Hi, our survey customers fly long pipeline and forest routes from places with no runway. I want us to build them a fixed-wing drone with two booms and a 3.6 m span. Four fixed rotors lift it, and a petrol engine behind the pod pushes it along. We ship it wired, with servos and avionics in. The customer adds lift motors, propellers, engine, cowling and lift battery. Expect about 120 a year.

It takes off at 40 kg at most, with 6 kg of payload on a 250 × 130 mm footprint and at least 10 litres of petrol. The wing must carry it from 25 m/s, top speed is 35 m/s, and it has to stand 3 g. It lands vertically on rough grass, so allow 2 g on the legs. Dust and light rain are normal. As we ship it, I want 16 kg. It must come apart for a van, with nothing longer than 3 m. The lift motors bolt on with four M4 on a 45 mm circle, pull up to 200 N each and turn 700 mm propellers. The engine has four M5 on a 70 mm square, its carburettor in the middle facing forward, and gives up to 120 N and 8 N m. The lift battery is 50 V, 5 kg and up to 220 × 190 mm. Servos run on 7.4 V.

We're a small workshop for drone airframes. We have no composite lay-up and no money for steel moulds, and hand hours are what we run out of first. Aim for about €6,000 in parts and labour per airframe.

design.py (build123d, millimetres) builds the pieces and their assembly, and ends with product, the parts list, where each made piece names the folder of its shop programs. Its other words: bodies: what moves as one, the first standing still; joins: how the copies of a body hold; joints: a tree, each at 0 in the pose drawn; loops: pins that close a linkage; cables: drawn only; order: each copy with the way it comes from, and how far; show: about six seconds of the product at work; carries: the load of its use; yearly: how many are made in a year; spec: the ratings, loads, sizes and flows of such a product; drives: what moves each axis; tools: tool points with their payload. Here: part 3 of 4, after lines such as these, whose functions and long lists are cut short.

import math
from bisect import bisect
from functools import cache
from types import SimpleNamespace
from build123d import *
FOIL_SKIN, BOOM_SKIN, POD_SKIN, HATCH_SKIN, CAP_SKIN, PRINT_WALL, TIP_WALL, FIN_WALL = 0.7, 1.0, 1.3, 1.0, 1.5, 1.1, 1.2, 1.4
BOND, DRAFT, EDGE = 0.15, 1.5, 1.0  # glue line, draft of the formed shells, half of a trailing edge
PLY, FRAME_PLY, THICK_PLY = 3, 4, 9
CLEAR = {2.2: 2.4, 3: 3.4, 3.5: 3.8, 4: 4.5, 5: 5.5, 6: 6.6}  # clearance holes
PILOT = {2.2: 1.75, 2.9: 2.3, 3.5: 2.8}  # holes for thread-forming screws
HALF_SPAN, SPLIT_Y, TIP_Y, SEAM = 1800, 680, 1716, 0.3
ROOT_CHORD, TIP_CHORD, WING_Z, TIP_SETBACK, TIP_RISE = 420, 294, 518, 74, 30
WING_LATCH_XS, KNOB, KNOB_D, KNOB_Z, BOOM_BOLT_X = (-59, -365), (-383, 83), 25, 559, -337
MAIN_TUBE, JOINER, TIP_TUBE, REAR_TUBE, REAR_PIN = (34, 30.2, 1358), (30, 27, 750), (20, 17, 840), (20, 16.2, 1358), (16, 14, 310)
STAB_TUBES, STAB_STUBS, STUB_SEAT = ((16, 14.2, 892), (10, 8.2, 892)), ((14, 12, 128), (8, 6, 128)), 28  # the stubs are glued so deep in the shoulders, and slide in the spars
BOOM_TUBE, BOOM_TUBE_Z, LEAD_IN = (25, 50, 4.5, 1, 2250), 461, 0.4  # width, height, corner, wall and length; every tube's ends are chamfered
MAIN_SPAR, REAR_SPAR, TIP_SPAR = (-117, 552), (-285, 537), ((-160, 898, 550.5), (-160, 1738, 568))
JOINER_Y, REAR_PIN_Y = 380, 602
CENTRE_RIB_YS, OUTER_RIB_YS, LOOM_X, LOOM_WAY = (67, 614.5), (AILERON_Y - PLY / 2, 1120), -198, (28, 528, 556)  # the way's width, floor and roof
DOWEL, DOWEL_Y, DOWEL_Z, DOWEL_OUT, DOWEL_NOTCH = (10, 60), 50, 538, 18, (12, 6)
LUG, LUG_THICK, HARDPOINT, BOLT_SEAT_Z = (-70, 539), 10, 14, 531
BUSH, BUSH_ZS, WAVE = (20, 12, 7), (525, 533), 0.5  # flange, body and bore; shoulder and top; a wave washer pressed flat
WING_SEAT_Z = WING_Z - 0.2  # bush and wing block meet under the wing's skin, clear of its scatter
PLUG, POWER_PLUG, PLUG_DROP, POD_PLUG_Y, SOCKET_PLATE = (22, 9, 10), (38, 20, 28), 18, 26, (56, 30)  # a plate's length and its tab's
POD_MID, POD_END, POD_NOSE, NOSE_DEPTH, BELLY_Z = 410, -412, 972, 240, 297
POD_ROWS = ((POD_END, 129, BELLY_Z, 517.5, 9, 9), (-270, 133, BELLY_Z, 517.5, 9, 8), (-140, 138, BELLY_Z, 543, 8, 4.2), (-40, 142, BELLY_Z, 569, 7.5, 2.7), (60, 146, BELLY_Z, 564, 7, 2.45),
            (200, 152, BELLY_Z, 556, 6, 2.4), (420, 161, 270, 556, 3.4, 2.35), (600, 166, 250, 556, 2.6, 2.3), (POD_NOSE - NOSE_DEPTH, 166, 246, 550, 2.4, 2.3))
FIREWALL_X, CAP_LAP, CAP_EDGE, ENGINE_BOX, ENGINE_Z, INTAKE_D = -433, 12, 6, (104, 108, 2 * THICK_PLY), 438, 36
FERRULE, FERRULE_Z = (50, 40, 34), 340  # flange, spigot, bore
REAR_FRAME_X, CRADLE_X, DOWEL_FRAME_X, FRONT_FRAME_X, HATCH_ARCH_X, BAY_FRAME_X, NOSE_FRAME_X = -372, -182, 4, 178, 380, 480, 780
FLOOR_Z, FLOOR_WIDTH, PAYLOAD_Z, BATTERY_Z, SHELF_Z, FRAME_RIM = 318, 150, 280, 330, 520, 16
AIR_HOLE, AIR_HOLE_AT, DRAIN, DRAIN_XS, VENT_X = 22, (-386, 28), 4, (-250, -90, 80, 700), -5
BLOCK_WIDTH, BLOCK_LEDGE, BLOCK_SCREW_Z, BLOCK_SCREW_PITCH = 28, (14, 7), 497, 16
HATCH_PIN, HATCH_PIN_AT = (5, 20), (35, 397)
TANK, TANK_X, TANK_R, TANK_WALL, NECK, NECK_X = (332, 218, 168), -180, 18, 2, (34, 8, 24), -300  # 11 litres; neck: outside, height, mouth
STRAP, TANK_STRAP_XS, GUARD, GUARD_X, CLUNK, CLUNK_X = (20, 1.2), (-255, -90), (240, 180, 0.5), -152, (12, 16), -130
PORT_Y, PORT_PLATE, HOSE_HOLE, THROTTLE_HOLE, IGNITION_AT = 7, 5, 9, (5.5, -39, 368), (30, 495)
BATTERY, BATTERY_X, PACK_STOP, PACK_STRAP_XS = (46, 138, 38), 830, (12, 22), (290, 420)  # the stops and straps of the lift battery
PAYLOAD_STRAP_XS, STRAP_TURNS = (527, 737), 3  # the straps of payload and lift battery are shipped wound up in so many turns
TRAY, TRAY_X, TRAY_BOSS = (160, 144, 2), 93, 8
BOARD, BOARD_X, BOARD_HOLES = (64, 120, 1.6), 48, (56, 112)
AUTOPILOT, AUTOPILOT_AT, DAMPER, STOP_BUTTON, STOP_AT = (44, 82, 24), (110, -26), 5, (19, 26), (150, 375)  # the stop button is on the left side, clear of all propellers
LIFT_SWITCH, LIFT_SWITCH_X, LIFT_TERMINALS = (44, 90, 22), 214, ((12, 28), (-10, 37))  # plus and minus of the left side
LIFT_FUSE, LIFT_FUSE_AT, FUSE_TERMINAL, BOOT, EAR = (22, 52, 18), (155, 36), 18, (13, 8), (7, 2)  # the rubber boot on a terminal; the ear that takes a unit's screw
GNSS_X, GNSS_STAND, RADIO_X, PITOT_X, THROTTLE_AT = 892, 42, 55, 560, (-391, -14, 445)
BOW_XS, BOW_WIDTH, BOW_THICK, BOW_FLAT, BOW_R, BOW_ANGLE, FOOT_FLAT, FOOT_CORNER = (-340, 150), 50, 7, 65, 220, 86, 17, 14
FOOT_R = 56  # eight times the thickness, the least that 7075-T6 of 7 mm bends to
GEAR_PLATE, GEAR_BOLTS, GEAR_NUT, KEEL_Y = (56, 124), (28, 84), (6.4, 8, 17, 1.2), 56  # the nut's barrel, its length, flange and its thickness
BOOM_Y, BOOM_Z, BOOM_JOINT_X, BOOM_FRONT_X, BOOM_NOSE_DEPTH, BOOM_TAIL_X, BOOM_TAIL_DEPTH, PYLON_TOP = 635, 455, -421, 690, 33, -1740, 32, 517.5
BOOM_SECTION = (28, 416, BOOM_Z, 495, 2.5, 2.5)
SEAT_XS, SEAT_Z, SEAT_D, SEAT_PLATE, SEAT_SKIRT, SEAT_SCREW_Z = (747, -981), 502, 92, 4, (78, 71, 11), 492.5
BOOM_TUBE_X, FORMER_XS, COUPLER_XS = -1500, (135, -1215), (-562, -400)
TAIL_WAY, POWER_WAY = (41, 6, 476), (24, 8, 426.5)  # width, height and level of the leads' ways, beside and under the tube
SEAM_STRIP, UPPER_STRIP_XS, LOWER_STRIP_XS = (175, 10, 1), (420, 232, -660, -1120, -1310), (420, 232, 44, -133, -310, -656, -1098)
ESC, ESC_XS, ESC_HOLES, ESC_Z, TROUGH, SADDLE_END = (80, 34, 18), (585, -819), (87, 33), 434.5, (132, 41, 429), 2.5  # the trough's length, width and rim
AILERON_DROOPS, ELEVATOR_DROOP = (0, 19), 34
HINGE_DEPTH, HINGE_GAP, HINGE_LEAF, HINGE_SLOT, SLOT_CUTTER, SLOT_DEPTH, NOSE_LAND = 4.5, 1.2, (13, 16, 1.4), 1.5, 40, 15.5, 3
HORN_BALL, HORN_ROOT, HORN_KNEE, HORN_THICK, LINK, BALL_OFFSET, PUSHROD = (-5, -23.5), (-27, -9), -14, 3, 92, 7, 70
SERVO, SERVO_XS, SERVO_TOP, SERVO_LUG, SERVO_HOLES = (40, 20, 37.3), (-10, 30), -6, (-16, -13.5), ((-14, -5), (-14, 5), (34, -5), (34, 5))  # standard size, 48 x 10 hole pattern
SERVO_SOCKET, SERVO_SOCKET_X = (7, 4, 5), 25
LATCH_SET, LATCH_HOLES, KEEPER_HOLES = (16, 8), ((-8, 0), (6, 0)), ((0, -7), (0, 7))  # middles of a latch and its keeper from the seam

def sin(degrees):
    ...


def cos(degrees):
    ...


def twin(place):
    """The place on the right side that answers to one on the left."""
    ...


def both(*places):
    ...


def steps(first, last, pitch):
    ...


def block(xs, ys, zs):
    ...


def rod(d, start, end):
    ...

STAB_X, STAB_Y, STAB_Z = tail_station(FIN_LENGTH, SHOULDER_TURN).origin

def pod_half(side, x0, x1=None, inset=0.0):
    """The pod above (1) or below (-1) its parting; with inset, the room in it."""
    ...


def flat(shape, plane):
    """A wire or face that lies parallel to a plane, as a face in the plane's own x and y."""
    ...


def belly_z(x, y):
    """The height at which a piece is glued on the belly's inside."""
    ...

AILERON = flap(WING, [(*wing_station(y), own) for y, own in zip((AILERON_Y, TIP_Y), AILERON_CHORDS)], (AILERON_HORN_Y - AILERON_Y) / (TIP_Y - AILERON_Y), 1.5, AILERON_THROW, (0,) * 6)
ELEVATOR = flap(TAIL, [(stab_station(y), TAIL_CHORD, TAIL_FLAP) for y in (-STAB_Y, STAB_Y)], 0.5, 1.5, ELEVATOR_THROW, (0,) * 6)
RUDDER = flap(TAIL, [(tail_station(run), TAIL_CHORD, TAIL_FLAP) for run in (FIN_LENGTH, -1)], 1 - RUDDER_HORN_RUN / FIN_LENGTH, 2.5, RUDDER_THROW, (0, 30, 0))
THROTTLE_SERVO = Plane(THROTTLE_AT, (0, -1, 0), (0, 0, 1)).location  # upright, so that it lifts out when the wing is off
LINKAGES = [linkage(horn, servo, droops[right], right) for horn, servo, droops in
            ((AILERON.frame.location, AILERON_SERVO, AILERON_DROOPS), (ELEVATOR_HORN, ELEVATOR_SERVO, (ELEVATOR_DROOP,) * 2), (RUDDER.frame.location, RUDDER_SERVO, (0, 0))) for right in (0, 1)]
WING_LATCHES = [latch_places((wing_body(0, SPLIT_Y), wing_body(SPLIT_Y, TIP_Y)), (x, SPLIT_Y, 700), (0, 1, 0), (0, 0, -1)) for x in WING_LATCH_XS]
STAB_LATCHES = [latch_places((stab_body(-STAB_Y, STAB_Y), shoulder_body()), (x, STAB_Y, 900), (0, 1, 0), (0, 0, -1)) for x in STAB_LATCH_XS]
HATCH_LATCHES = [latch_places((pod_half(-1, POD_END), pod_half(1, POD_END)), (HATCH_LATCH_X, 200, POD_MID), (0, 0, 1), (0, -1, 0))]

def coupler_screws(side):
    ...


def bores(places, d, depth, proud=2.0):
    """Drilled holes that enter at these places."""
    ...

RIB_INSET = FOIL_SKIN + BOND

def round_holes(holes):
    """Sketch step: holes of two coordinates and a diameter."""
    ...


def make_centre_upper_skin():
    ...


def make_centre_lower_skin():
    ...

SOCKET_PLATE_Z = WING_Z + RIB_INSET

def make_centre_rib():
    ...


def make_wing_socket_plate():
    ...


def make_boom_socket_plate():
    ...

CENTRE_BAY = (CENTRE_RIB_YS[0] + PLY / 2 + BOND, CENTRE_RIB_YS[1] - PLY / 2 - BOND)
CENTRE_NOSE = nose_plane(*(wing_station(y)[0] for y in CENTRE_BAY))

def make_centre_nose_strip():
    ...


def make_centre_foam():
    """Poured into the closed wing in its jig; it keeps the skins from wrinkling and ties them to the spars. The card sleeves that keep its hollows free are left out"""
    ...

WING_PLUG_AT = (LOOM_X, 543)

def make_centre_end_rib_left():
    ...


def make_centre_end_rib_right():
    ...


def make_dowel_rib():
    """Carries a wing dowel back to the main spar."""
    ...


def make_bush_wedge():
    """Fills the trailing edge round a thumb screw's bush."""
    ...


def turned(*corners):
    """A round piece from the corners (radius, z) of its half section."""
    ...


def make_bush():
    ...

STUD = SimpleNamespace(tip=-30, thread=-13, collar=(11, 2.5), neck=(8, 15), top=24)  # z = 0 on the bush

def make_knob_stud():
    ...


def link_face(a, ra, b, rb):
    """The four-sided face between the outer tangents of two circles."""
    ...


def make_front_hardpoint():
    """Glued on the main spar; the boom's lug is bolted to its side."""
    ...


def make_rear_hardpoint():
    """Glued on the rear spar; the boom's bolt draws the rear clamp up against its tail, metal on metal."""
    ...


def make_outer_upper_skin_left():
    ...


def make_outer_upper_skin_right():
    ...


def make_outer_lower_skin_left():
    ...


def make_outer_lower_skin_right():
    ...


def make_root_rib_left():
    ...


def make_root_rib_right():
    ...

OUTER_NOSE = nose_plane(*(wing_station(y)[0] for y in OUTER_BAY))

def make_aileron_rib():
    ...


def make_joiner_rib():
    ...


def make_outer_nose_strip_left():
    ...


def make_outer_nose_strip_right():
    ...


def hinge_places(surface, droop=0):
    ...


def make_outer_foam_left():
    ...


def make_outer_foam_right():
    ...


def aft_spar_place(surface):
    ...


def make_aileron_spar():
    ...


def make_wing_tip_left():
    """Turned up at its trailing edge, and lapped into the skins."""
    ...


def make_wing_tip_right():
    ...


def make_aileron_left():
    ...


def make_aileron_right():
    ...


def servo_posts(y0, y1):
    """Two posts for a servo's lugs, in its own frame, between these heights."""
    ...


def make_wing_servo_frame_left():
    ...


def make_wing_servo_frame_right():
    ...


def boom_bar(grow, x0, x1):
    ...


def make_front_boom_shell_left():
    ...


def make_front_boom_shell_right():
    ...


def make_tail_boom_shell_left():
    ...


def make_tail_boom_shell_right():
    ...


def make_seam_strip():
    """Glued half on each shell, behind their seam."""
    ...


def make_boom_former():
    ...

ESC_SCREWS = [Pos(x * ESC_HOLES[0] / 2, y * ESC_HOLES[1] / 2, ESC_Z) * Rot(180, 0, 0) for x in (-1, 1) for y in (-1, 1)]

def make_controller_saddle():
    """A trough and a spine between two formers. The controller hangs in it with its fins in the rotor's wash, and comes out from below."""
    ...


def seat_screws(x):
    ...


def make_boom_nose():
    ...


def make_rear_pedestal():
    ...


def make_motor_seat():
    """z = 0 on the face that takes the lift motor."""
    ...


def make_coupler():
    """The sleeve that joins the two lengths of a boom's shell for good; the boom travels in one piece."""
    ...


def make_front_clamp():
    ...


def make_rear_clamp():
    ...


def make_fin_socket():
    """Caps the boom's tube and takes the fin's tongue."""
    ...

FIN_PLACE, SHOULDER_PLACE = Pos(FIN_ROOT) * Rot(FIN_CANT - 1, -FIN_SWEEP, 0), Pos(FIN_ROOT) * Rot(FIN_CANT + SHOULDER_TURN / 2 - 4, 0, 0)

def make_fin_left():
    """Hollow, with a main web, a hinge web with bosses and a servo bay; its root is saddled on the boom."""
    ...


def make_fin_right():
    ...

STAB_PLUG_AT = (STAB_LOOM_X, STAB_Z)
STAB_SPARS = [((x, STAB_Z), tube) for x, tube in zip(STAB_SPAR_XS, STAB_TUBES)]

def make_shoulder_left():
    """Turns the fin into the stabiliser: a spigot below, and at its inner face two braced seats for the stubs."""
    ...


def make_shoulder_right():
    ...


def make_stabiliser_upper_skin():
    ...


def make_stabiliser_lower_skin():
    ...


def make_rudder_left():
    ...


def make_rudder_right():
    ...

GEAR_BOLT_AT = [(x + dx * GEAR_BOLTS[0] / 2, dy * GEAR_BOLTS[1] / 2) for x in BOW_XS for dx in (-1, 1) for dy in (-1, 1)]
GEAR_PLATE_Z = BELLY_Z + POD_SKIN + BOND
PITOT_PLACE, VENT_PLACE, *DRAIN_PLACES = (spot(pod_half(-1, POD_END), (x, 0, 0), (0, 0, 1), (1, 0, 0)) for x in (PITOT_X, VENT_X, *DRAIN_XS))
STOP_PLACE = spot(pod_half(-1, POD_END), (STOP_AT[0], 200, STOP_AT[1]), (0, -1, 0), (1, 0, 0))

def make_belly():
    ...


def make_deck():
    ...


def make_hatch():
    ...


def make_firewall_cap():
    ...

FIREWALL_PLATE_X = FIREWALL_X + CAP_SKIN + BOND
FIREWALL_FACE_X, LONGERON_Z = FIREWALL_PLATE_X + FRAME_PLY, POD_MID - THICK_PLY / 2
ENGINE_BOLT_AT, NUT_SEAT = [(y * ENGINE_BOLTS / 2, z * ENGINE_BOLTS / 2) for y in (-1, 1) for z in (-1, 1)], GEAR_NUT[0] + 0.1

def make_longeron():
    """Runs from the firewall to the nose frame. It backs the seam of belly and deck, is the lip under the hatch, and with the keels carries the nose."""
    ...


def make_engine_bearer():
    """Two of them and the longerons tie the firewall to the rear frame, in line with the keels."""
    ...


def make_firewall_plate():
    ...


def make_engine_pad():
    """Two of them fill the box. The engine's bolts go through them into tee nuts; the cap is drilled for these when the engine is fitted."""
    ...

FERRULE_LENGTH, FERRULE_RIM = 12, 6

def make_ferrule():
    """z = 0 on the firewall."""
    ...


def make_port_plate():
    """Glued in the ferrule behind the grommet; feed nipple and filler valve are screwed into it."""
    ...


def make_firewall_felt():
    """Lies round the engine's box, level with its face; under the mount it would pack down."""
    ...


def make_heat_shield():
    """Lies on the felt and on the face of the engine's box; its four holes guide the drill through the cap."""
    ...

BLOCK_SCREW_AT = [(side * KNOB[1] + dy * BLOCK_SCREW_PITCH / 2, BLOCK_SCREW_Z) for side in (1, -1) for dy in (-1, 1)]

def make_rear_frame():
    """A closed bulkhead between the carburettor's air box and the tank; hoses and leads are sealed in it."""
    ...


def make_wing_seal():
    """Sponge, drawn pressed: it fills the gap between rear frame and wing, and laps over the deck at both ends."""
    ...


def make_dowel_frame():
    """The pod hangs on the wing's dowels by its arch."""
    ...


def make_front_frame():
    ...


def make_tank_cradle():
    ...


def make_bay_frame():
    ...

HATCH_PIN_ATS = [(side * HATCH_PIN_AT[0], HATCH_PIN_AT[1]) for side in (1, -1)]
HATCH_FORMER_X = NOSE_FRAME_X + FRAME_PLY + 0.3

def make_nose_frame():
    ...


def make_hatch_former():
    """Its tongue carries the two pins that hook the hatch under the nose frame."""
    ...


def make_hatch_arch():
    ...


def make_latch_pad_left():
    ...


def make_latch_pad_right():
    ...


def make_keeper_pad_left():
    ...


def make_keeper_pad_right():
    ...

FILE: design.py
def make_main_floor():
    x0, x1 = REAR_FRAME_X, FRONT_FRAME_X + FRAME_PLY
    with BuildPart() as floor:
        with BuildSketch(Plane.XY.offset(FLOOR_Z)):
            with Locations(((x0 + x1) / 2, 0)):
                Rectangle(x1 - x0, FLOOR_WIDTH)
            with Locations((TANK_X, 0)):
                RectangleRounded(TANK[0] + 12, TANK[1], 8)
                with GridLocations(104, 98, 3, 2):
                    RectangleRounded(84, 76, 16, mode=Mode.SUBTRACT)
            with Locations((TRAY_X, 0)):
                RectangleRounded(TRAY[0] - 30, 2 * KEEL_Y - 24, 16, mode=Mode.SUBTRACT)
            round_holes([(VENT_X, 0, 7)])
        extrude(amount=FRAME_PLY)
    return floor.part


def strap_slots(xs):
    """Sketch step: a strap at each x passes under a floor between the keels."""
    with Locations(*((x, y) for x in xs for y in (KEEL_Y - 7, 7 - KEEL_Y))):
        SlotOverall(STRAP[0] + 10, 5, mode=Mode.SUBTRACT)


LIFT_SWITCH_HOLE = (LIFT_SWITCH[1] + EAR[0]) / 2


def make_battery_floor():
    """Takes the lift switch and a 12S pack of up to 220 x 190, under two straps and against the keels' stops."""
    x0, x1 = FRONT_FRAME_X + FRAME_PLY, BAY_FRAME_X - PACK_STOP[0] - BOND
    with BuildPart() as floor:
        with BuildSketch(Plane.XY.offset(FLOOR_Z)):
            with Locations(((x0 + x1) / 2, 0)):
                RectangleRounded(x1 - x0, FLOOR_WIDTH, 3)
            strap_slots(PACK_STRAP_XS)
            round_holes([*((x, 0, 50) for x in steps(*PACK_STRAP_XS, 65)), *((LIFT_SWITCH_X, y, CLEAR[3]) for y in (LIFT_SWITCH_HOLE, -LIFT_SWITCH_HOLE))])
        extrude(amount=PLY)
    return floor.part


def make_payload_floor():
    x0, x1 = BAY_FRAME_X + FRAME_PLY, NOSE_FRAME_X
    with BuildPart() as floor:
        with BuildSketch(Plane.XY.offset(PAYLOAD_Z)):
            with Locations(((x0 + x1) / 2, 0)):
                RectangleRounded(x1 - x0, FLOOR_WIDTH, 3)
            strap_slots(steps(*PAYLOAD_STRAP_XS, 70))
            round_holes([(PITOT_X, 0, 40)])
            with Locations((x1, 0)):
                Rectangle(2 * FRAME_PLY, FLOOR_WIDTH - 30)
        extrude(amount=PLY)
    return floor.part


def make_battery_shelf():
    room, x0 = pod_half(-1, POD_ROWS[-1][0] - 36, None, POD_SKIN + BOND / 3), NOSE_FRAME_X + FRAME_PLY
    with BuildPart() as shelf:
        with BuildSketch(Plane.XY.offset(BATTERY_Z)):
            add(flat(room.split(Plane.XY.offset(BATTERY_Z), Keep.BOTTOM).faces().sort_by(Axis.Z)[-1], Plane.XY))
            with Locations((x0, 0)):
                Rectangle(GNSS_X + 22 - x0, 400, align=(Align.MIN, Align.CENTER), mode=Mode.INTERSECT)
                Rectangle(2 * FRAME_PLY, 190)
            with Locations((BATTERY_X, 0)):
                with GridLocations(BATTERY[0] + 4, 0, 2, 1):
                    RectangleRounded(4, STRAP[0] + 4, 1, mode=Mode.SUBTRACT)
            round_holes((x, side * y, d) for side in (1, -1) for x, y, d in ((812, 100, 40), (BATTERY_X, 40, 30), (878, 48, 40)))
        extrude(amount=FRAME_PLY)
    return shelf.part


def make_receiver_stand():
    """Lifts the compass and its aerial over the battery, in the nose and far from the lift current."""
    bore, post, foot, head, top = 10, 11.2, 18, 24, GNSS_STAND
    return turned((bore, 0), (foot, 0), (foot, 1.5), (post, 1.5), (post, top - 1.5), (head, top - 1.5), (head, top), (bore, top))


def make_upper_shelf():
    x0, x1 = DOWEL_FRAME_X + FRAME_PLY, FRONT_FRAME_X
    with BuildPart() as shelf:
        with BuildSketch(Plane.XY.offset(SHELF_Z)):
            with Locations(((x0 + x1) / 2, 0)):
                Rectangle(x1 - x0, 70)
        extrude(amount=PLY)
    return shelf.part


def make_gear_plate():
    with BuildPart() as plate:
        with BuildSketch():
            RectangleRounded(*GEAR_PLATE, 4)
            with GridLocations(*GEAR_BOLTS, 2, 2):
                Circle(NUT_SEAT / 2, mode=Mode.SUBTRACT)
        extrude(amount=THICK_PLY)
    return plate.part


def keel(x0, x1, bow_x):
    """Stands on a gear plate between belly and floor, and takes a landing to the frames at both its ends."""
    with BuildPart() as web:
        with BuildSketch(Plane.XZ):
            with Locations((x0, GEAR_PLATE_Z)):
                Rectangle(x1 - x0, FLOOR_Z - GEAR_PLATE_Z, align=(Align.MIN, Align.MIN))
            with Locations((bow_x, GEAR_PLATE_Z)):
                Rectangle(GEAR_PLATE[0] + 2 * BOND, 2 * THICK_PLY, mode=Mode.SUBTRACT)
            with Locations(*((x, FLOOR_Z) for x in TANK_STRAP_XS)):
                Rectangle(STRAP[0] + 2, 4, mode=Mode.SUBTRACT)
        extrude(amount=FRAME_PLY / 2, both=True)
    return web.part


def make_rear_keel():
    return keel(REAR_FRAME_X + FRAME_PLY, CRADLE_X, BOW_XS[0])


def make_front_keel():
    return keel(DOWEL_FRAME_X + FRAME_PLY, FRONT_FRAME_X, BOW_XS[1])


PITOT_HOLE = (8, 269)


def nose_keel(x0, x1, top, holes=()):
    """Follows the belly from frame to frame under a floor; at its front it may rise into a stop."""
    sole = [(x, belly_z(x, KEEL_Y + FRAME_PLY / 2)) for x in steps(x0, x1, 25)]
    with BuildPart() as web:
        with BuildSketch(Plane.XZ):
            with BuildLine():
                Spline(*sole)
                Polyline(sole[-1], *top, sole[0])
            make_face()
            round_holes(holes)
        extrude(amount=FRAME_PLY / 2, both=True)
    return web.part


def make_battery_keel():
    x0, x1, (length, height) = FRONT_FRAME_X + FRAME_PLY, BAY_FRAME_X, PACK_STOP
    return nose_keel(x0, x1, [(x1, FLOOR_Z + height), (x1 - length, FLOOR_Z + height), (x1 - length, FLOOR_Z), (x0, FLOOR_Z)], ((400, 298, 20), (445, 295, 24)))


def make_payload_keel():
    x0, x1 = BAY_FRAME_X + FRAME_PLY, NOSE_FRAME_X
    return nose_keel(x0, x1, [(x1, PAYLOAD_Z), (x0, PAYLOAD_Z)], [(PITOT_X, *PITOT_HOLE[::-1])])


FOOT_MIDDLE_R = FOOT_R + BOW_THICK / 2
BOW_LEG = (BELLY_Z - BOW_THICK - (BOW_R + FOOT_MIDDLE_R) * (1 - cos(BOW_ANGLE))) / sin(BOW_ANGLE)


def make_landing_bow():
    with BuildPart() as bow:
        with BuildSketch(Plane.YZ):
            with BuildLine():
                top = Line((0, BELLY_Z - BOW_THICK / 2), (BOW_FLAT, BELLY_Z - BOW_THICK / 2))
                bend = JernArc(top @ 1, top % 1, BOW_R, -BOW_ANGLE)
                leg = Line(bend @ 1, bend @ 1 + (bend % 1) * BOW_LEG)
                ankle = JernArc(leg @ 1, leg % 1, FOOT_MIDDLE_R, BOW_ANGLE)
                Line(ankle @ 1, ankle @ 1 + (FOOT_FLAT, 0))
            trace(line_width=BOW_THICK)
            mirror(about=Plane.YZ)
        extrude(amount=BOW_WIDTH / 2, both=True)
        ends = bow.edges().filter_by(Axis.Z).group_by(Axis.Y)
        fillet(ends[0] + ends[-1], FOOT_CORNER)
        with Locations((0, 0, BELLY_Z)), GridLocations(*GEAR_BOLTS, 2, 2):
            Hole(CLEAR[5] / 2, BOW_THICK + 1)
    return bow.part


def make_wing_block():
    """Screwed to the rear frame; a thumb screw goes into its top."""
    x0, ledge, leg = KNOB[0] - 9, WING_SEAT_Z - BLOCK_LEDGE[0], REAR_FRAME_X - BLOCK_LEDGE[1]
    with BuildPart() as fitting:
        with BuildSketch(Plane.XZ):
            Polygon((x0, ledge), (leg, ledge), (leg, BLOCK_SCREW_Z - 7), (REAR_FRAME_X, BLOCK_SCREW_Z - 7), (REAR_FRAME_X, WING_SEAT_Z), (x0, WING_SEAT_Z), align=None)
        extrude(amount=BLOCK_WIDTH / 2, both=True)
        add(rod(6, (KNOB[0], 0, ledge - 1), (KNOB[0], 0, WING_Z + 1)), mode=Mode.SUBTRACT)
        add([rod(4, (leg - 1, y, BLOCK_SCREW_Z), (REAR_FRAME_X + 1, y, BLOCK_SCREW_Z)) for y in (-BLOCK_SCREW_PITCH / 2, BLOCK_SCREW_PITCH / 2)], mode=Mode.SUBTRACT)
    return fitting.part


def make_throttle_mount():
    """In the servo's frame; its foot is glued to the rear frame, clear of the engine's nuts."""
    foot = REAR_FRAME_X - THROTTLE_AT[0]
    with BuildPart() as mount:
        add(block((SERVO_XS[0] - 8, SERVO_XS[1] + 8), (foot - 2.5, foot), (-44, SERVO_LUG[0] - 3)))
        add(servo_posts(-9, foot))
    return mount.part


TANK_Z = FLOOR_Z + FRAME_PLY
TANK_TOP = TANK_Z + TANK[2]


def tank_body(inset=0.0):
    with BuildPart() as tank:
        with Locations((TANK_X, 0, TANK_Z + TANK[2] / 2)):
            Box(*(size - 2 * inset for size in TANK))
        fillet(tank.edges(), TANK_R - inset)
        add(rod(NECK[0] - 2 * inset, (NECK_X, 0, TANK_TOP - 5), (NECK_X, 0, TANK_TOP + NECK[1] - inset)))
    return tank.part


def make_tank():
    with BuildPart() as tank:
        add(tank_body())
        add(tank_body(TANK_WALL), mode=Mode.SUBTRACT)
        add(rod(NECK[2], (NECK_X, 0, TANK_TOP), (NECK_X, 0, TANK_TOP + NECK[1] + 1)), mode=Mode.SUBTRACT)
    return tank.part


def make_tank_guard():
    """Lies under the straps, between the tank and the leads."""
    with BuildPart() as guard:
        with BuildSketch():
            RectangleRounded(*GUARD[:2], 12)
        extrude(amount=GUARD[2])
    return guard.part


TRAY_TOP = TANK_Z + TRAY[2]
BOSS_TOP = TRAY_TOP + TRAY_BOSS
BOARD_SCREW_AT = [(BOARD_X + x * BOARD_HOLES[0] / 2, y * BOARD_HOLES[1] / 2) for x in (-1, 1) for y in (-1, 1)]
FUSE_HOLE = (LIFT_FUSE[1] + EAR[0]) / 2
FUSE_SCREW_AT = [(LIFT_FUSE_AT[0], side * LIFT_FUSE_AT[1] + y) for side in (1, -1) for y in (FUSE_HOLE, -FUSE_HOLE)]


def make_avionics_tray():
    with BuildPart() as tray:
        with BuildSketch(Plane.XY.offset(TANK_Z)):
            with Locations((TRAY_X, 0)):
                RectangleRounded(*TRAY[:2], 5)
            with Locations((BOARD_X, 0)):
                RectangleRounded(BOARD[0] - 22, BOARD[1] - 22, 8, mode=Mode.SUBTRACT)
        extrude(amount=TRAY[2])
        with BuildSketch(Plane.XY.offset(TRAY_TOP)):
            with Locations(*BOARD_SCREW_AT, *FUSE_SCREW_AT):
                Circle(3.5)
        extrude(amount=TRAY_BOSS)
        add(bores([Pos(x, y, BOSS_TOP) for x, y in (*BOARD_SCREW_AT, *FUSE_SCREW_AT)], PILOT[2.9], 11), mode=Mode.SUBTRACT)
    return tray.part


def make_damper_pad():
    with BuildPart() as pad:
        with BuildSketch():
            RectangleRounded(*AUTOPILOT[:2], 3)
            RectangleRounded(AUTOPILOT[0] - 20, AUTOPILOT[1] - 24, 3, mode=Mode.SUBTRACT)
        extrude(amount=DAMPER)
    return pad.part


def make_servo_board():
    with BuildPart() as board:
        with BuildSketch():
            RectangleRounded(*BOARD[:2], 3)
            with GridLocations(*BOARD_HOLES, 2, 2):
                Circle(1.6, mode=Mode.SUBTRACT)
        extrude(amount=BOARD[2])
    return board.part


# ---------------------------------------------------------------- bought parts

def tube(size):
    outside, bore, length = size
    return turned((bore / 2, 0), (outside / 2, 0), (outside / 2, length), (bore / 2, length))


def carbon_tube(size):
    outside, bore, length = size
    r = outside / 2
    return turned((bore / 2, 0), (r - LEAD_IN, 0), (r, LEAD_IN), (r, length - LEAD_IN), (r - LEAD_IN, length), (bore / 2, length))


def make_main_spar():
    return carbon_tube(MAIN_TUBE)


def make_rear_spar():
    return carbon_tube(REAR_TUBE)


def make_joiner():
    return carbon_tube(JOINER)


def make_rear_pin():
    return carbon_tube(REAR_PIN)


def make_tip_spar():
    return carbon_tube(TIP_TUBE)


def make_boom_tube():
    *_, wall, length = BOOM_TUBE
    with BuildPart() as boom:
        add(boom_bar(0, 0, length))
        chamfer(boom.faces().filter_by(Plane.YZ).edges(), LEAD_IN)
        add(boom_bar(-wall, 0, length), mode=Mode.SUBTRACT)
    return boom.part


def make_stabiliser_front_spar():
    return carbon_tube(STAB_TUBES[0])


def make_stabiliser_rear_spar():
    return carbon_tube(STAB_TUBES[1])


def make_front_stub():
    return carbon_tube(STAB_STUBS[0])


def make_rear_stub():
    return carbon_tube(STAB_STUBS[1])


def screw(d, length, head, high, crown, socket):
    with BuildPart() as part:
        add(turned((0, -length), (0.38 * d, -length), (d / 2, 0.12 * d - length), (d / 2, 0), (head / 2, 0), (head / 2, high * crown / head), (crown / 2, high), (0, high)))
        with BuildSketch(Plane.XY.offset(high)):
            RegularPolygon(socket / 2, 6, major_radius=False)
        extrude(amount=-0.55 * high, mode=Mode.SUBTRACT)
    return part.part


def cap_screw(d, length):
    head, key = {4: (7, 3), 6: (10, 5)}[d]
    return screw(d, length, head, d, 0.9 * head, key)


def button_screw(d, length):
    return screw(d, length, 1.9 * d, 0.55 * d, 0.85 * d, {3: 2, 4: 2.5, 5: 3}[d])


def tapping_screw(d, length):
    head, high = 1.9 * d, 0.83 * d
    with BuildPart() as part:
        add(turned((0, -length), (0.1 * d, -length), (d / 2, 0.8 * d - length), (d / 2, 0), (head / 2, 0), (head / 2, 0.58 * high), (head / 3, high), (0, high)))
        with Locations((0, 0, high)):
            for angle in (0, 90):
                Box(d, 0.2 * d, high, rotation=(0, 0, angle), mode=Mode.SUBTRACT)
    return part.part


def washer(bore, outside, thick):
    return tube((outside, bore, thick))


def make_tee_nut():
    """Stays in the plywood, so that a bow or the engine is bolted on from outside; its four prongs are left out"""
    barrel, length, flange, thick = GEAR_NUT
    return turned((2.5, -length), (barrel / 2, -length), (barrel / 2, 0), (flange / 2, 0), (flange / 2, thick), (2.5, thick))


def pin(d, length):
    return turned((0, 0), (0.4 * d, 0), (d / 2, 0.1 * d), (d / 2, length - 0.1 * d), (0.4 * d, length), (0, length))


KNOB_FLAT = BUSH_ZS[1] + WAVE + STUD.neck[1] - KNOB_Z


def make_knob():
    with BuildPart() as knob:
        Sphere(KNOB_D / 2)
        split(bisect_by=Plane.XY.offset(KNOB_FLAT))
        add(rod(6, (0, 0, KNOB_FLAT), (0, 0, KNOB_FLAT + 11)), mode=Mode.SUBTRACT)
    return knob.part


def make_servo_case():
    """z along the shaft, 0 in the plane of the arm."""
    with BuildPart() as case:
        with BuildSketch(Plane.XY.offset(SERVO_TOP)):
            with Locations((sum(SERVO_XS) / 2, 0)):
                RectangleRounded(*SERVO[:2], 2)
        extrude(amount=-SERVO[2])
        with BuildSketch(Plane.XY.offset(SERVO_LUG[0])):
            with Locations((sum(SERVO_XS) / 2, 0)):
                RectangleRounded(SERVO[0] + 14.6, SERVO[1] - 2, 2)
            with Locations(*SERVO_HOLES):
                Circle(1.7, mode=Mode.SUBTRACT)
        extrude(amount=SERVO_LUG[1] - SERVO_LUG[0])
        with Locations((SERVO_SOCKET_X, 0, SERVO_TOP - SERVO[2])):
            Box(*SERVO_SOCKET, align=(Align.CENTER, Align.CENTER, Align.MAX))
        add(rod(8.06, (0, 0, SERVO_TOP), (0, 0, SERVO_TOP - 10)), mode=Mode.SUBTRACT)
    return case.part


def spline_teeth(grow=0.0):
    """The 25-tooth spline of a servo's shaft."""
    return Face(Wire.make_polygon([Vector((3 if k % 2 == 0 else 2.7) + grow, 0).rotate(Axis.Z, k * 7.2) for k in range(50)]))


def make_servo_output():
    with BuildPart() as output:
        add(rod(8, (0, 0, SERVO_TOP - 10), (0, 0, -4)))
        extrude(spline_teeth().translate((0, 0, -4)), 4)
        add(rod(3, (0, 0, 0), (0, 0, -7)), mode=Mode.SUBTRACT)
    return output.part


ARM = math.hypot(*HORN_BALL)


def make_servo_arm():
    with BuildPart() as arm:
        with BuildSketch():
            add(link_face((0, 0), 5.5, (ARM, 0), 3.6))
            with Locations((ARM, 0)):
                Circle(3.6)
                Circle(1.5, mode=Mode.SUBTRACT)
        extrude(amount=HORN_THICK / 2, both=True)
        add(rod(11.2, (0, 0, -4), (0, 0, HORN_THICK / 2)))
        extrude(spline_teeth(0.02).translate((0, 0, -4)), 4, mode=Mode.SUBTRACT)
        Cylinder(1.6, 10, mode=Mode.SUBTRACT)
    return arm.part


def make_ball_stud():
    face = HORN_THICK / 2
    with BuildPart() as stud:
        add([rod(3, (0, 0, -face - 0.5), (0, 0, face)), rod(2.4, (0, 0, face), (0, 0, BALL_OFFSET))])
        with BuildSketch(Plane.XY.offset(face)):
            RegularPolygon(2.5, 6, major_radius=False)
        extrude(amount=1.8)
        with Locations((0, 0, BALL_OFFSET)):
            Sphere(2.4)
    return stud.part


SOCKET_THREAD = ((LINK - PUSHROD) / 2, 20)


def make_ball_socket():
    with BuildPart() as socket:
        with Locations((0, 0, BALL_OFFSET)):
            Cylinder(4, 3.6)
            add(rod(5.4, (3.3, 0, 0), (SOCKET_THREAD[1], 0, 0)))
            add(rod(3, (SOCKET_THREAD[0] - 2, 0, 0), (SOCKET_THREAD[1], 0, 0)), mode=Mode.SUBTRACT)
            Sphere(2.43, mode=Mode.SUBTRACT)
    return socket.part


def make_lock_nut():
    with BuildPart() as nut:
        with BuildSketch():
            RegularPolygon(2.75, 6, major_radius=False)
            Circle(1.5, mode=Mode.SUBTRACT)
        extrude(amount=2.4)
    return nut.part


def hinge_leaf(way, knuckles):
    length, width, thick = HINGE_LEAF
    with BuildPart() as leaf:
        add(block((way * HINGE_GAP, way * length), (-width / 2, width / 2), (-thick / 2, thick / 2)))
        for y0, y1 in knuckles:
            add([rod(2.2, (0, y0, 0), (0, y1, 0)), block((0, way * 2), (y0, y1), (-thick / 2, thick / 2))])
        add(rod(1 if way > 0 else 1.06, (0, -width / 2, 0), (0, width / 2, 0)), mode=Mode.ADD if way > 0 else Mode.SUBTRACT)
        add(bores([Pos(way * (length - 4.5), y) for y in (-4, 4)], 3, thick), mode=Mode.SUBTRACT)  # the glue keys into these
    return leaf.part


def make_fixed_leaf():
    return hinge_leaf(1, ((-8, -3), (3, 8)))


def make_moving_leaf():
    return hinge_leaf(-1, ((-2.9, 2.9),))


def make_latch():
    """An over-centre draw latch, shut; x points at its keeper."""
    hook = sum(LATCH_SET) - 1.8
    with BuildPart() as latch:
        add([block((-13, 13), (-5.6, 5.6), (0, 1)), *(block((-13, 8), (y * 4.4, y * 5.6), (1, 5.5)) for y in (1, -1))])
        add([block((-4.5, 2.5), (-4.4, 4.4), (4.5, 5.5)), block((-18, -11.5), (-5.6, 5.6), (4.5, 5.5))])
        with BuildSketch(Plane.XY.offset(2.2)):
            with Locations(((hook + 1.5 - 2) / 2, 0)):
                RectangleRounded(hook + 1.5 + 2, 9.2, 1.5)
                Rectangle(hook + 0.5, 6.2, mode=Mode.SUBTRACT)
        extrude(amount=1.4)
        add(bores([Pos(*hole, 1) for hole in LATCH_HOLES], CLEAR[2.2], 2, 0), mode=Mode.SUBTRACT)
    return latch.part


def make_keeper():
    with BuildPart() as keeper:
        with BuildSketch():
            RectangleRounded(10, 19.5, 2.5)
            with Locations(*KEEPER_HOLES):
                Circle(CLEAR[2.2] / 2, mode=Mode.SUBTRACT)
        extrude(amount=1)
        add([block((-4.6, -2), (-2.6, 2.6), (1, 5.6)), block((-2, 0), (-2.6, 2.6), (4.7, 5.6))])
    return keeper.part


def connector(size, male, flange=None):
    """A keyed plug or socket that mates along z at z = 0."""
    length, width, depth = size
    gap = 0 if male else 0.25
    with BuildPart() as part:
        add(block((-length / 2, length / 2), (-width / 2, width / 2), (0, -depth)))
        if flange:
            add(block((-length / 2 - 5, length / 2 + 5), (-width / 2 - 4, width / 2 + 4), (-flange, -flange - 1.5)))
        with BuildSketch() as nose:
            Rectangle(length - 5 + 2 * gap, width - 4 + 2 * gap)
            chamfer(nose.vertices().group_by(Axis.X)[-1], 1.5)
        extrude(amount=4 if male else -4.5, mode=Mode.ADD if male else Mode.SUBTRACT)
        if male:
            chamfer(part.faces().sort_by(Axis.Z)[-1].edges(), 0.8)
    return part.part


def make_plug():
    return connector(PLUG, True)


def make_socket():
    return connector(PLUG, False)


def make_power_plug():
    return connector((*POWER_PLUG[:2], PLUG_DROP), True)


def make_power_socket():
    return connector(POWER_PLUG, False, RIB_INSET + PLY)


def case(size, radius):
    with BuildPart() as part:
        with BuildSketch():
            RectangleRounded(*size[:2], radius)
        extrude(amount=size[2])
    return part.part


ESC_SOCKET = (5, 22, 9)


def make_motor_controller():
    """z = 0 on its base; a socket for supply and signal is at one end, the motor's at the other."""
    with BuildPart() as controller:
        add(case(ESC, 3))
        fillet(controller.faces().sort_by(Axis.Z)[-1].edges(), 2)
        add(case((ESC_HOLES[0] + EAR[0], ESC_HOLES[1] + EAR[0], EAR[1]), 3))
        with Locations((0, 0, ESC[2])), GridLocations(0, 4.5, 1, 6):
            Box(ESC[0], 2.5, 10, mode=Mode.SUBTRACT)
        with Locations((0, 0, ESC_Z - POWER_WAY[2])):
            Box(ESC[0] + 2 * ESC_SOCKET[0], *ESC_SOCKET[1:])
        with Locations((0, 0, EAR[1])), GridLocations(*ESC_HOLES, 2, 2):
            Hole(CLEAR[3] / 2, EAR[1])
    return controller.part


def power_unit(size, hole_y, terminals):
    """A closed case with an ear at each end, and a boot over each terminal."""
    with BuildPart() as unit_case:
        add([case(size, 3), case((size[0], size[1] + 2 * EAR[0], EAR[1]), 3), *(rod(BOOT[0], (*at, size[2]), (*at, size[2] + BOOT[1])) for at in terminals)])
        add(bores([Pos(0, y, EAR[1]) for y in (hole_y, -hole_y)], CLEAR[3], EAR[1], 0), mode=Mode.SUBTRACT)
    return unit_case.part


def make_lift_switch():
    """The lift battery plugs into its top."""
    with BuildPart() as switch:
        add(power_unit(LIFT_SWITCH, LIFT_SWITCH_HOLE, [(x, side * y) for x, y in LIFT_TERMINALS for side in (1, -1)]))
        add(Pos(0, 0, LIFT_SWITCH[2] + 14) * Rot(0, 0, 90) * connector((36, 18, 14), False))
    return switch.part


def make_lift_fuse():
    return power_unit(LIFT_FUSE, FUSE_HOLE, ((0, FUSE_TERMINAL), (0, -FUSE_TERMINAL)))


def make_battery():
    return case(BATTERY, 3)


def make_autopilot():
    return case(AUTOPILOT, 5)


def make_satellite_receiver():
    return turned((0, 0), (25, 0), (25, 10), (21, 14), (0, 14))


def make_radio():
    return case((34, 54, 13), 3)

def make_switch():
    """z = 0 on the skin, and outward. It is bedded on sealant; its nut is left out"""
    d, depth = STOP_BUTTON
    return turned((0, -depth), (d / 2, -depth), (d / 2, 0.1), (d / 2 + 3, 0.1), (d / 2 + 3, 1.5), (d / 2 + 2, 2.5), (d / 2 - 2, 2.5), (d / 2 - 2, 5), (0, 5.5))


def make_pitot():
    """z = 0 on the belly, and outward."""
    with BuildPart() as pitot:
        add([rod(8, (0, 0, -12), (0, 0, 1)), rod(20, (0, 0, 0.1), (0, 0, 2.5))])
        with BuildSketch(Plane.XY.offset(2)):
            Ellipse(9, 3.5)
        extrude(amount=38)
        add(rod(6, (-6, 0, 36), (90, 0, 36)))
        add(rod(1.5, (70, 0, 36), (90, 0, 36)), mode=Mode.SUBTRACT)
    return pitot.part


def strap(width, height, radius, turns=1):
    """A closed loop about y, round at its upper corners."""
    with BuildPart() as loop:
        with BuildSketch(Plane.XZ) as section:
            for grow, mode in ((turns * STRAP[1], Mode.ADD), (0, Mode.SUBTRACT)):
                with BuildSketch(mode=mode) as outline:
                    with Locations((0, height / 2)):
                        Rectangle(width + 2 * grow, height + 2 * grow)
                    if radius + grow:
                        fillet(outline.vertices().group_by(Axis.Y)[-1], radius + grow)
        extrude(amount=STRAP[0] / 2, both=True)
    return loop.part


def make_tank_strap():
    return strap(TANK[1], TANK[2] + FRAME_PLY + GUARD[2], TANK_R)


def make_battery_strap():
    return strap(BATTERY[0], BATTERY[2] + FRAME_PLY, 0)


def make_load_strap():
    """Shipped wound up through its floor's slots; unwound, it goes round the lift battery or the payload."""
    return strap(2 * (KEEL_Y - 7) - STRAP_TURNS * STRAP[1], PLY, 0, STRAP_TURNS)


BARB_Z, BARB, PICKUP, NIPPLE, SQUEEZE = 8, 14, 24, 13, 0.8  # bung and grommet are drawn SQUEEZE larger than their holes


def make_tank_stopper():
    """z = 0 on the neck: an expanding bung with a short pickup for the clunk's line, a filler that reaches the floor, and a vent that a float shuts."""
    with BuildPart() as stopper:
        add([rod(NECK[2] + SQUEEZE, (0, 0, -10), (0, 0, 0)), rod(NECK[2] + 6, (0, 0, 0), (0, 0, 3)), rod(8, (0, 0, -22), (0, 0, -10))])
        for y, depth, barb in ((-PORT_Y, PICKUP, -BARB), (0, 22, BARB), (PORT_Y, TANK[2] + NECK[1] - 8, -BARB)):
            add([rod(5, (0, y, -depth), (0, y, BARB_Z + 2.5)), rod(4, (0, y, BARB_Z), (barb, y, BARB_Z))])
            add([rod(3, (0, y, -depth), (0, y, BARB_Z + 1.5)), rod(2.6, (0, y, BARB_Z), (barb, y, BARB_Z))], mode=Mode.SUBTRACT)
        add(rod(2, (-5, 0, -11.5), (5, 0, -11.5)), mode=Mode.SUBTRACT)
    return stopper.part


def make_clunk():
    """The weight on the pickup's line, which follows the fuel and filters it; it comes out with the bung."""
    d, length = CLUNK
    return turned((1.5, 0), (2, 0), (2, 5), (d / 2, 7), (d / 2, length - 1), (d / 2 - 1, length), (1.5, length))


def make_vent_nipple():
    """z = 0 on the belly, and outward."""
    return turned((1.5, -NIPPLE), (2, -NIPPLE), (2, -5), (3, -5), (3, 0.1), (6, 0.1), (6, 1.5), (2.5, 1.5), (2.5, 6), (1.5, 6))


def make_grommet():
    with BuildPart() as grommet:
        with BuildSketch():
            Circle((FERRULE[2] + SQUEEZE) / 2)
            round_holes((y, 0, 5.8) for y in (PORT_Y, -PORT_Y))
        extrude(amount=PORT_PLATE - FERRULE_LENGTH)
    return grommet.part


def make_hose_grommet():
    bore, seat, lip, thick = 3, HOSE_HOLE / 2, HOSE_HOLE / 2 + 1.5, 1.5
    return turned((bore, -thick), (lip, -thick), (lip, 0), (seat, 0), (seat, FRAME_PLY), (lip, FRAME_PLY), (lip, FRAME_PLY + thick), (bore, FRAME_PLY + thick))


def make_feed_nipple():
    """Its outer barb takes the engine's hose."""
    return turned((1.5, FERRULE_RIM), (2, FERRULE_RIM), (2, 0), (3, 0), (3, -FERRULE_LENGTH), (3.75, -FERRULE_LENGTH), (3.75, -32), (2, -32), (2, -40), (1.5, -40))


def make_filler_valve():
    """The tank is filled and drained through it; it shuts when the nozzle is pulled."""
    return turned((1.5, 0), (3, 0), (3, -FERRULE_LENGTH), (3.75, -FERRULE_LENGTH), (3.75, -32), (2, -32), (2, -40), (1.5, -40))


# ---------------------------------------------------------------- places

def along_y(at, y):
    return Plane((at[0], y, at[1]), (1, 0, 0), (0, 1, 0)).location


def against_y(at, y):
    return Plane((at[0], y, at[1]), (1, 0, 0), (0, -1, 0)).location


def along_x(x, y, z, way=1):
    return Plane((x, y, z), (0, 1, 0), (way, 0, 0)).location


def on_booms(*places):
    return both(*(Pos(0, BOOM_Y, 0) * place for place in places))


def leaves(moving):
    """The hinges of the left and right aileron, the elevator, and the left and right rudder."""
    left, right = (hinge_places(AILERON, droop * moving) for droop in AILERON_DROOPS)
    return [*left, *map(twin, right), *hinge_places(ELEVATOR, ELEVATOR_DROOP * moving), *both(*hinge_places(RUDDER))]


SERVOS = [*(link.servo for link in LINKAGES), THROTTLE_SERVO]
ARMS = [*(link.arm for link in LINKAGES), THROTTLE_SERVO * Rot(0, 0, 180)]
STUDS = [place for link in LINKAGES for place in (link.arm_stud, link.horn_stud)]
LATCHES = [*WING_LATCHES, *STAB_LATCHES, *HATCH_LATCHES]
UPSIDE_DOWN = Rot(180, 0, 0)
ON_FIREWALL = along_x(FIREWALL_X, 0, FERRULE_Z, -1)
GEAR_TOP, BOARD_TOP, PACK_Z = GEAR_PLATE_Z + THICK_PLY, BOSS_TOP + BOARD[2], FLOOR_Z + PLY
STRIP_INSET, CLUNK_Z = BOOM_SKIN + 0.4 + SEAM_STRIP[2] / 2, TANK_Z + TANK_WALL + CLUNK[0] / 2
STRIPS = [*(Pos(x, 0, BOOM_SECTION[3] - STRIP_INSET) for x in UPPER_STRIP_XS), *(Pos(x, 0, BOOM_SECTION[1] + STRIP_INSET) for x in LOWER_STRIP_XS)]
LIFT_SWITCH_SCREWS = both(Pos(LIFT_SWITCH_X, LIFT_SWITCH_HOLE, 0))

if __name__ == "__main__":
    def at(places, piece):
        return [place * piece for place in places]

    boom_shells = [Pos(0, y, 0) for y in (BOOM_Y, -BOOM_Y)]
    assembly = Compound(children=[
        Location() * make_belly(),  # Belly-1
        Location() * make_deck(),  # Deck-1
        Location() * make_hatch(),  # Hatch-1
        Location() * make_firewall_cap(),  # Firewall cap-1
        Location() * make_firewall_felt(),  # Firewall felt-1
        Location() * make_heat_shield(),  # Heat shield-1
        Location() * make_firewall_plate(),  # Firewall plate-1
        *at([Pos(FIREWALL_PLATE_X - k * THICK_PLY, 0, ENGINE_Z) for k in (2, 1)], make_engine_pad()),  # Engine pad
        ON_FIREWALL * make_ferrule(),  # Ferrule-1
        *at([along_x(FIREWALL_FACE_X, y, ENGINE_Z + z) for y, z in ENGINE_BOLT_AT], make_tee_nut()),  # Engine nut
        *at(both(Pos(0, KEEL_Y, 0)), make_engine_bearer()),  # Engine bearer
        *at([Pos(0, 0, POD_MID), Pos(0, 0, POD_MID) * UPSIDE_DOWN], make_longeron()),  # Longeron
        ON_FIREWALL * Pos(0, 0, -FERRULE_LENGTH) * make_port_plate(),  # Port plate-1
        ON_FIREWALL * make_grommet(),  # Grommet-1
        ON_FIREWALL * Pos(-PORT_Y, 0, 0) * make_feed_nipple(),  # Feed nipple-1
        ON_FIREWALL * Pos(PORT_Y, 0, 0) * make_filler_valve(),  # Filler valve-1
        Location() * make_rear_frame(),  # Rear frame-1
        Location() * make_wing_seal(),  # Wing seal-1
        *at(both(along_x(REAR_FRAME_X, PORT_Y, FERRULE_Z)), make_hose_grommet()),  # Hose grommet
        Location() * make_tank_cradle(),  # Tank cradle-1
        Location() * make_dowel_frame(),  # Dowel frame-1
        Location() * make_front_frame(),  # Front frame-1
        Location() * make_bay_frame(),  # Bay frame-1
        Location() * make_nose_frame(),  # Nose frame-1
        Location() * make_main_floor(),  # Main floor-1
        Location() * make_battery_floor(),  # Battery floor-1
        Location() * make_payload_floor(),  # Payload floor-1
        Location() * make_battery_shelf(),  # Battery shelf-1
        Location() * make_upper_shelf(),  # Upper shelf-1
        Location() * make_hatch_arch(),  # Hatch arch-1
        Location() * make_hatch_former(),  # Hatch former-1
        *at([along_x(HATCH_FORMER_X + FRAME_PLY + 4, y, z, -1) for y, z in HATCH_PIN_ATS], pin(*HATCH_PIN)),  # Hatch pin
        HATCH_LATCHES[0][0] * make_latch_pad_left(),  # Latch pad left-1
        twin(HATCH_LATCHES[0][0]) * make_latch_pad_right(),  # Latch pad right-1
        HATCH_LATCHES[0][1] * make_keeper_pad_left(),  # Keeper pad left-1
        twin(HATCH_LATCHES[0][1]) * make_keeper_pad_right(),  # Keeper pad right-1
        *at([Pos(x, 0, GEAR_PLATE_Z) for x in BOW_XS], make_gear_plate()),  # Gear plate
        *at([Pos(x, 0, 0) for x in BOW_XS], make_landing_bow()),  # Landing bow
        *at([Pos(x, y, BELLY_Z - BOW_THICK) * UPSIDE_DOWN for x, y in GEAR_BOLT_AT], button_screw(5, 20)),  # Gear bolt
        *at([Pos(x, y, GEAR_TOP) for x, y in GEAR_BOLT_AT], make_tee_nut()),  # Gear nut
        *at(both(Pos(0, KEEL_Y, 0)), make_rear_keel()),  # Rear keel
        *at(both(Pos(0, KEEL_Y, 0)), make_front_keel()),  # Front keel
        *at(both(Pos(0, KEEL_Y, 0)), make_battery_keel()),  # Battery keel
        *at(both(Pos(0, KEEL_Y, 0)), make_payload_keel()),  # Payload keel
        *at(both(Pos(0, KNOB[1], 0)), make_wing_block()),  # Wing block
        *at([along_x(REAR_FRAME_X + FRAME_PLY, y, z) for y, z in BLOCK_SCREW_AT], washer(4.3, 9, 0.8)),  # Block washer
        *at([along_x(REAR_FRAME_X + FRAME_PLY + 0.8, y, z) for y, z in BLOCK_SCREW_AT], cap_screw(4, 12)),  # Block screw
        Location() * make_tank(),  # Tank-1
        Pos(NECK_X, 0, TANK_TOP + NECK[1]) * make_tank_stopper(),  # Tank stopper-1
        along_x(CLUNK_X, 0, CLUNK_Z) * make_clunk(),  # Clunk-1
        VENT_PLACE * make_vent_nipple(),  # Vent nipple-1
        Pos(GUARD_X, 0, TANK_TOP) * make_tank_guard(),  # Tank guard-1
        *at([Pos(x, 0, FLOOR_Z) * Rot(0, 0, 90) for x in TANK_STRAP_XS], make_tank_strap()),  # Tank strap
        THROTTLE_SERVO * make_throttle_mount(),  # Throttle mount-1
        Location() * make_avionics_tray(),  # Avionics tray-1
        Pos(BOARD_X, 0, BOSS_TOP) * make_servo_board(),  # Servo board-1
        *at(both(Pos(*LIFT_FUSE_AT, BOSS_TOP)), make_lift_fuse()),  # Lift fuse
        *at([Pos(x, y, BOARD_TOP) for x, y in BOARD_SCREW_AT], tapping_screw(2.9, 9.5)),  # Board screw
        *at([Pos(x, y, BOSS_TOP + EAR[1]) for x, y in FUSE_SCREW_AT], tapping_screw(2.9, 9.5)),  # Fuse screw
        Pos(LIFT_SWITCH_X, 0, PACK_Z) * make_lift_switch(),  # Lift switch-1
        *at([place * Pos(0, 0, PACK_Z + EAR[1]) for place in LIFT_SWITCH_SCREWS], button_screw(3, 10)),  # Lift switch screw
        *at([place * Pos(0, 0, FLOOR_Z) * UPSIDE_DOWN for place in LIFT_SWITCH_SCREWS], make_lock_nut()),  # Lift switch nut
        Pos(*AUTOPILOT_AT, TRAY_TOP) * make_damper_pad(),  # Damper pad-1
        Pos(*AUTOPILOT_AT, TRAY_TOP + DAMPER) * make_autopilot(),  # Autopilot-1
        STOP_PLACE * make_switch(),  # Switch-1
        Pos(GNSS_X, 0, BATTERY_Z + FRAME_PLY) * make_receiver_stand(),  # Receiver stand-1
        Pos(GNSS_X, 0, BATTERY_Z + FRAME_PLY + GNSS_STAND) * make_satellite_receiver(),  # Satellite receiver-1
        Pos(RADIO_X, 0, SHELF_Z + PLY) * make_radio(),  # Radio-1
        Pos(BATTERY_X, 0, BATTERY_Z + FRAME_PLY) * make_battery(),  # Battery-1
        Pos(BATTERY_X, 0, BATTERY_Z) * make_battery_strap(),  # Battery strap-1
        *at([Pos(x, 0, z) * Rot(0, 0, 90) for z, xs in ((FLOOR_Z, PACK_STRAP_XS), (PAYLOAD_Z, PAYLOAD_STRAP_XS)) for x in xs], make_load_strap()),  # Load strap
        along_x(REAR_FRAME_X + FRAME_PLY - PLUG[2], *IGNITION_AT, -1) * make_socket(),  # Ignition socket-1
        PITOT_PLACE * make_pitot(),  # Pitot-1

        Location() * make_centre_upper_skin(),  # Centre upper skin-1
        Location() * make_centre_lower_skin(),  # Centre lower skin-1
        along_y(MAIN_SPAR, -MAIN_TUBE[2] / 2) * make_main_spar(),  # Main spar-1
        along_y(REAR_SPAR, -REAR_TUBE[2] / 2) * make_rear_spar(),  # Rear spar-1
        *at(both(*(Pos(0, y, 0) for y in CENTRE_RIB_YS)), make_centre_rib()),  # Centre rib
        *at([CENTRE_NOSE.location, Pos(0, -sum(CENTRE_BAY), 0) * CENTRE_NOSE.location], make_centre_nose_strip()),  # Centre nose strip
        Location() * make_centre_foam(),  # Centre foam-1
        Location() * make_centre_end_rib_left(),  # Centre end rib left-1
        Location() * make_centre_end_rib_right(),  # Centre end rib right-1
        *at(both(Pos(0, DOWEL_Y, 0)), make_dowel_rib()),  # Dowel rib
        *at(both(along_x(DOWEL_OUT, DOWEL_Y, DOWEL_Z, -1)), pin(*DOWEL)),  # Wing dowel
        *at(both(Pos(0, KNOB[1], 0)), make_bush_wedge()),  # Bush wedge
        *at(both(Pos(*KNOB, WING_SEAT_Z)), make_bush()),  # Bush
        *at(both(Pos(*KNOB, BUSH_ZS[1] + WAVE)), make_knob_stud()),  # Knob stud
        *at(both(Pos(*KNOB, KNOB_Z)), make_knob()),  # Knob
        *at(on_booms(Pos(0, -(LUG_THICK + HARDPOINT) / 2, 0)), make_front_hardpoint()),  # Front hardpoint
        *at(on_booms(Location()), make_rear_hardpoint()),  # Rear hardpoint
        *at([*both(Pos(*KNOB, BUSH_ZS[1])), *on_booms(Pos(BOOM_BOLT_X, 0, BOLT_SEAT_Z)), *on_booms(along_y(LUG, LUG_THICK / 2))], washer(6.4, 12, WAVE)),  # Spring washer
        *at(on_booms(along_y(LUG, LUG_THICK / 2 + WAVE)), cap_screw(6, 20)),  # Lug bolt
        *at(on_booms(Pos(BOOM_BOLT_X, 0, BOLT_SEAT_Z + WAVE)), cap_screw(6, 25)),  # Boom bolt
        Pos(LOOM_X, 0, SOCKET_PLATE_Z) * make_wing_socket_plate(),  # Wing socket plate-1
        *at([Pos(LOOM_X, side * BOOM_Y, SOCKET_PLATE_Z) * Rot(0, 0, 90 - 90 * side) for side in (1, -1)], make_boom_socket_plate()),  # Boom socket plate
        *at([Pos(LOOM_X, side * POD_PLUG_Y, WING_Z) * Rot(180, 0, 90) for side in (1, -1)], make_power_socket()),  # Wing socket
        *at([Pos(LOOM_X, side * POD_PLUG_Y, WING_Z) * Rot(0, 0, -90) for side in (1, -1)], make_power_plug()),  # Wing plug
        *at(on_booms(Pos(LOOM_X, 0, WING_Z) * UPSIDE_DOWN), make_power_socket()),  # Boom socket
        *at(on_booms(Pos(LOOM_X, 0, WING_Z)), make_power_plug()),  # Boom plug
        *at(both(along_y(WING_PLUG_AT, SPLIT_Y), against_y(STAB_PLUG_AT, STAB_Y)), make_socket()),  # Socket
        *at(both(against_y(WING_PLUG_AT, SPLIT_Y + SEAM), along_y(STAB_PLUG_AT, STAB_Y - SEAM)), make_plug()),  # Plug

        Location() * make_outer_upper_skin_left(),  # Outer upper skin left-1
        Location() * make_outer_upper_skin_right(),  # Outer upper skin right-1
        Location() * make_outer_lower_skin_left(),  # Outer lower skin left-1
        Location() * make_outer_lower_skin_right(),  # Outer lower skin right-1
        Location() * make_root_rib_left(),  # Root rib left-1
        Location() * make_root_rib_right(),  # Root rib right-1
        *at(both(Pos(0, OUTER_RIB_YS[0], 0)), make_aileron_rib()),  # Aileron rib
        *at(both(Pos(0, OUTER_RIB_YS[1], 0)), make_joiner_rib()),  # Joiner rib
        OUTER_NOSE.location * make_outer_nose_strip_left(),  # Outer nose strip left-1
        twin(OUTER_NOSE.location) * make_outer_nose_strip_right(),  # Outer nose strip right-1
        Location() * make_outer_foam_left(),  # Outer foam left-1
        Location() * make_outer_foam_right(),  # Outer foam right-1
        *at(both(along_y(MAIN_SPAR, JOINER_Y)), make_joiner()),  # Joiner
        *at(both(along_y(REAR_SPAR, REAR_PIN_Y)), make_rear_pin()),  # Rear pin
        *at(both(Plane(TIP_SPAR[0], (1, 0, 0), Vector(TIP_SPAR[1]) - Vector(TIP_SPAR[0])).location), make_tip_spar()),  # Tip spar
        *at(both(aft_spar_place(AILERON)), make_aileron_spar()),  # Aileron spar
        Location() * make_wing_tip_left(),  # Wing tip left-1
        Location() * make_wing_tip_right(),  # Wing tip right-1
        Location() * make_wing_servo_frame_left(),  # Wing servo frame left-1
        Location() * make_wing_servo_frame_right(),  # Wing servo frame right-1
        LINKAGES[0].horn * make_aileron_left(),  # Aileron left-1
        LINKAGES[1].horn * make_aileron_right(),  # Aileron right-1

        *at(boom_shells, make_front_boom_shell_left()),  # Front boom shell left
        *at(boom_shells, make_front_boom_shell_right()),  # Front boom shell right
        *at(boom_shells, make_tail_boom_shell_left()),  # Tail boom shell left
        *at(boom_shells, make_tail_boom_shell_right()),  # Tail boom shell right
        *at(on_booms(*STRIPS), make_seam_strip()),  # Seam strip
        *at(on_booms(Pos(BOOM_TUBE_X, 0, 0)), make_boom_tube()),  # Boom tube
        *at(on_booms(*(Pos(x, 0, 0) for x in FORMER_XS)), make_boom_former()),  # Boom former
        *at(on_booms(Location()), make_boom_nose()),  # Boom nose
        *at(on_booms(Location()), make_rear_pedestal()),  # Rear pedestal
        *at(on_booms(*(Pos(x, 0, SEAT_Z) for x in SEAT_XS)), make_motor_seat()),  # Motor seat
        *at(on_booms(*(place for x in SEAT_XS for place in seat_screws(x))), button_screw(3, 8)),  # Seat screw
        *at(on_booms(Location()), make_coupler()),  # Coupler
        *at(on_booms(*coupler_screws(1), *coupler_screws(-1)), tapping_screw(3.5, 9.5)),  # Coupler screw
        *at(on_booms(Pos(LUG[0], 0, 0)), make_front_clamp()),  # Front clamp
        *at(on_booms(Pos(BOOM_BOLT_X, 0, 0)), make_rear_clamp()),  # Rear clamp
        *at(on_booms(*(Pos(x, 0, 0) for x in ESC_XS)), make_controller_saddle()),  # Controller saddle
        *at(on_booms(*(Pos(x, 0, ESC_Z) * UPSIDE_DOWN for x in ESC_XS)), make_motor_controller()),  # Motor controller
        *at(on_booms(*(Pos(x, 0, -EAR[1]) * place for x in ESC_XS for place in ESC_SCREWS)), tapping_screw(2.9, 9.5)),  # Controller screw
        *at(on_booms(Location()), make_fin_socket()),  # Fin socket

        FIN_PLACE * make_fin_left(),  # Fin left-1
        twin(FIN_PLACE) * make_fin_right(),  # Fin right-1
        SHOULDER_PLACE * make_shoulder_left(),  # Shoulder left-1
        twin(SHOULDER_PLACE) * make_shoulder_right(),  # Shoulder right-1
        LINKAGES[4].horn * make_rudder_left(),  # Rudder left-1
        LINKAGES[5].horn * make_rudder_right(),  # Rudder right-1
        Location() * make_stabiliser_upper_skin(),  # Stabiliser upper skin-1
        Location() * make_stabiliser_lower_skin(),  # Stabiliser lower skin-1
        along_y(STAB_SPARS[0][0], -STAB_TUBES[0][2] / 2) * make_stabiliser_front_spar(),  # Stabiliser front spar-1
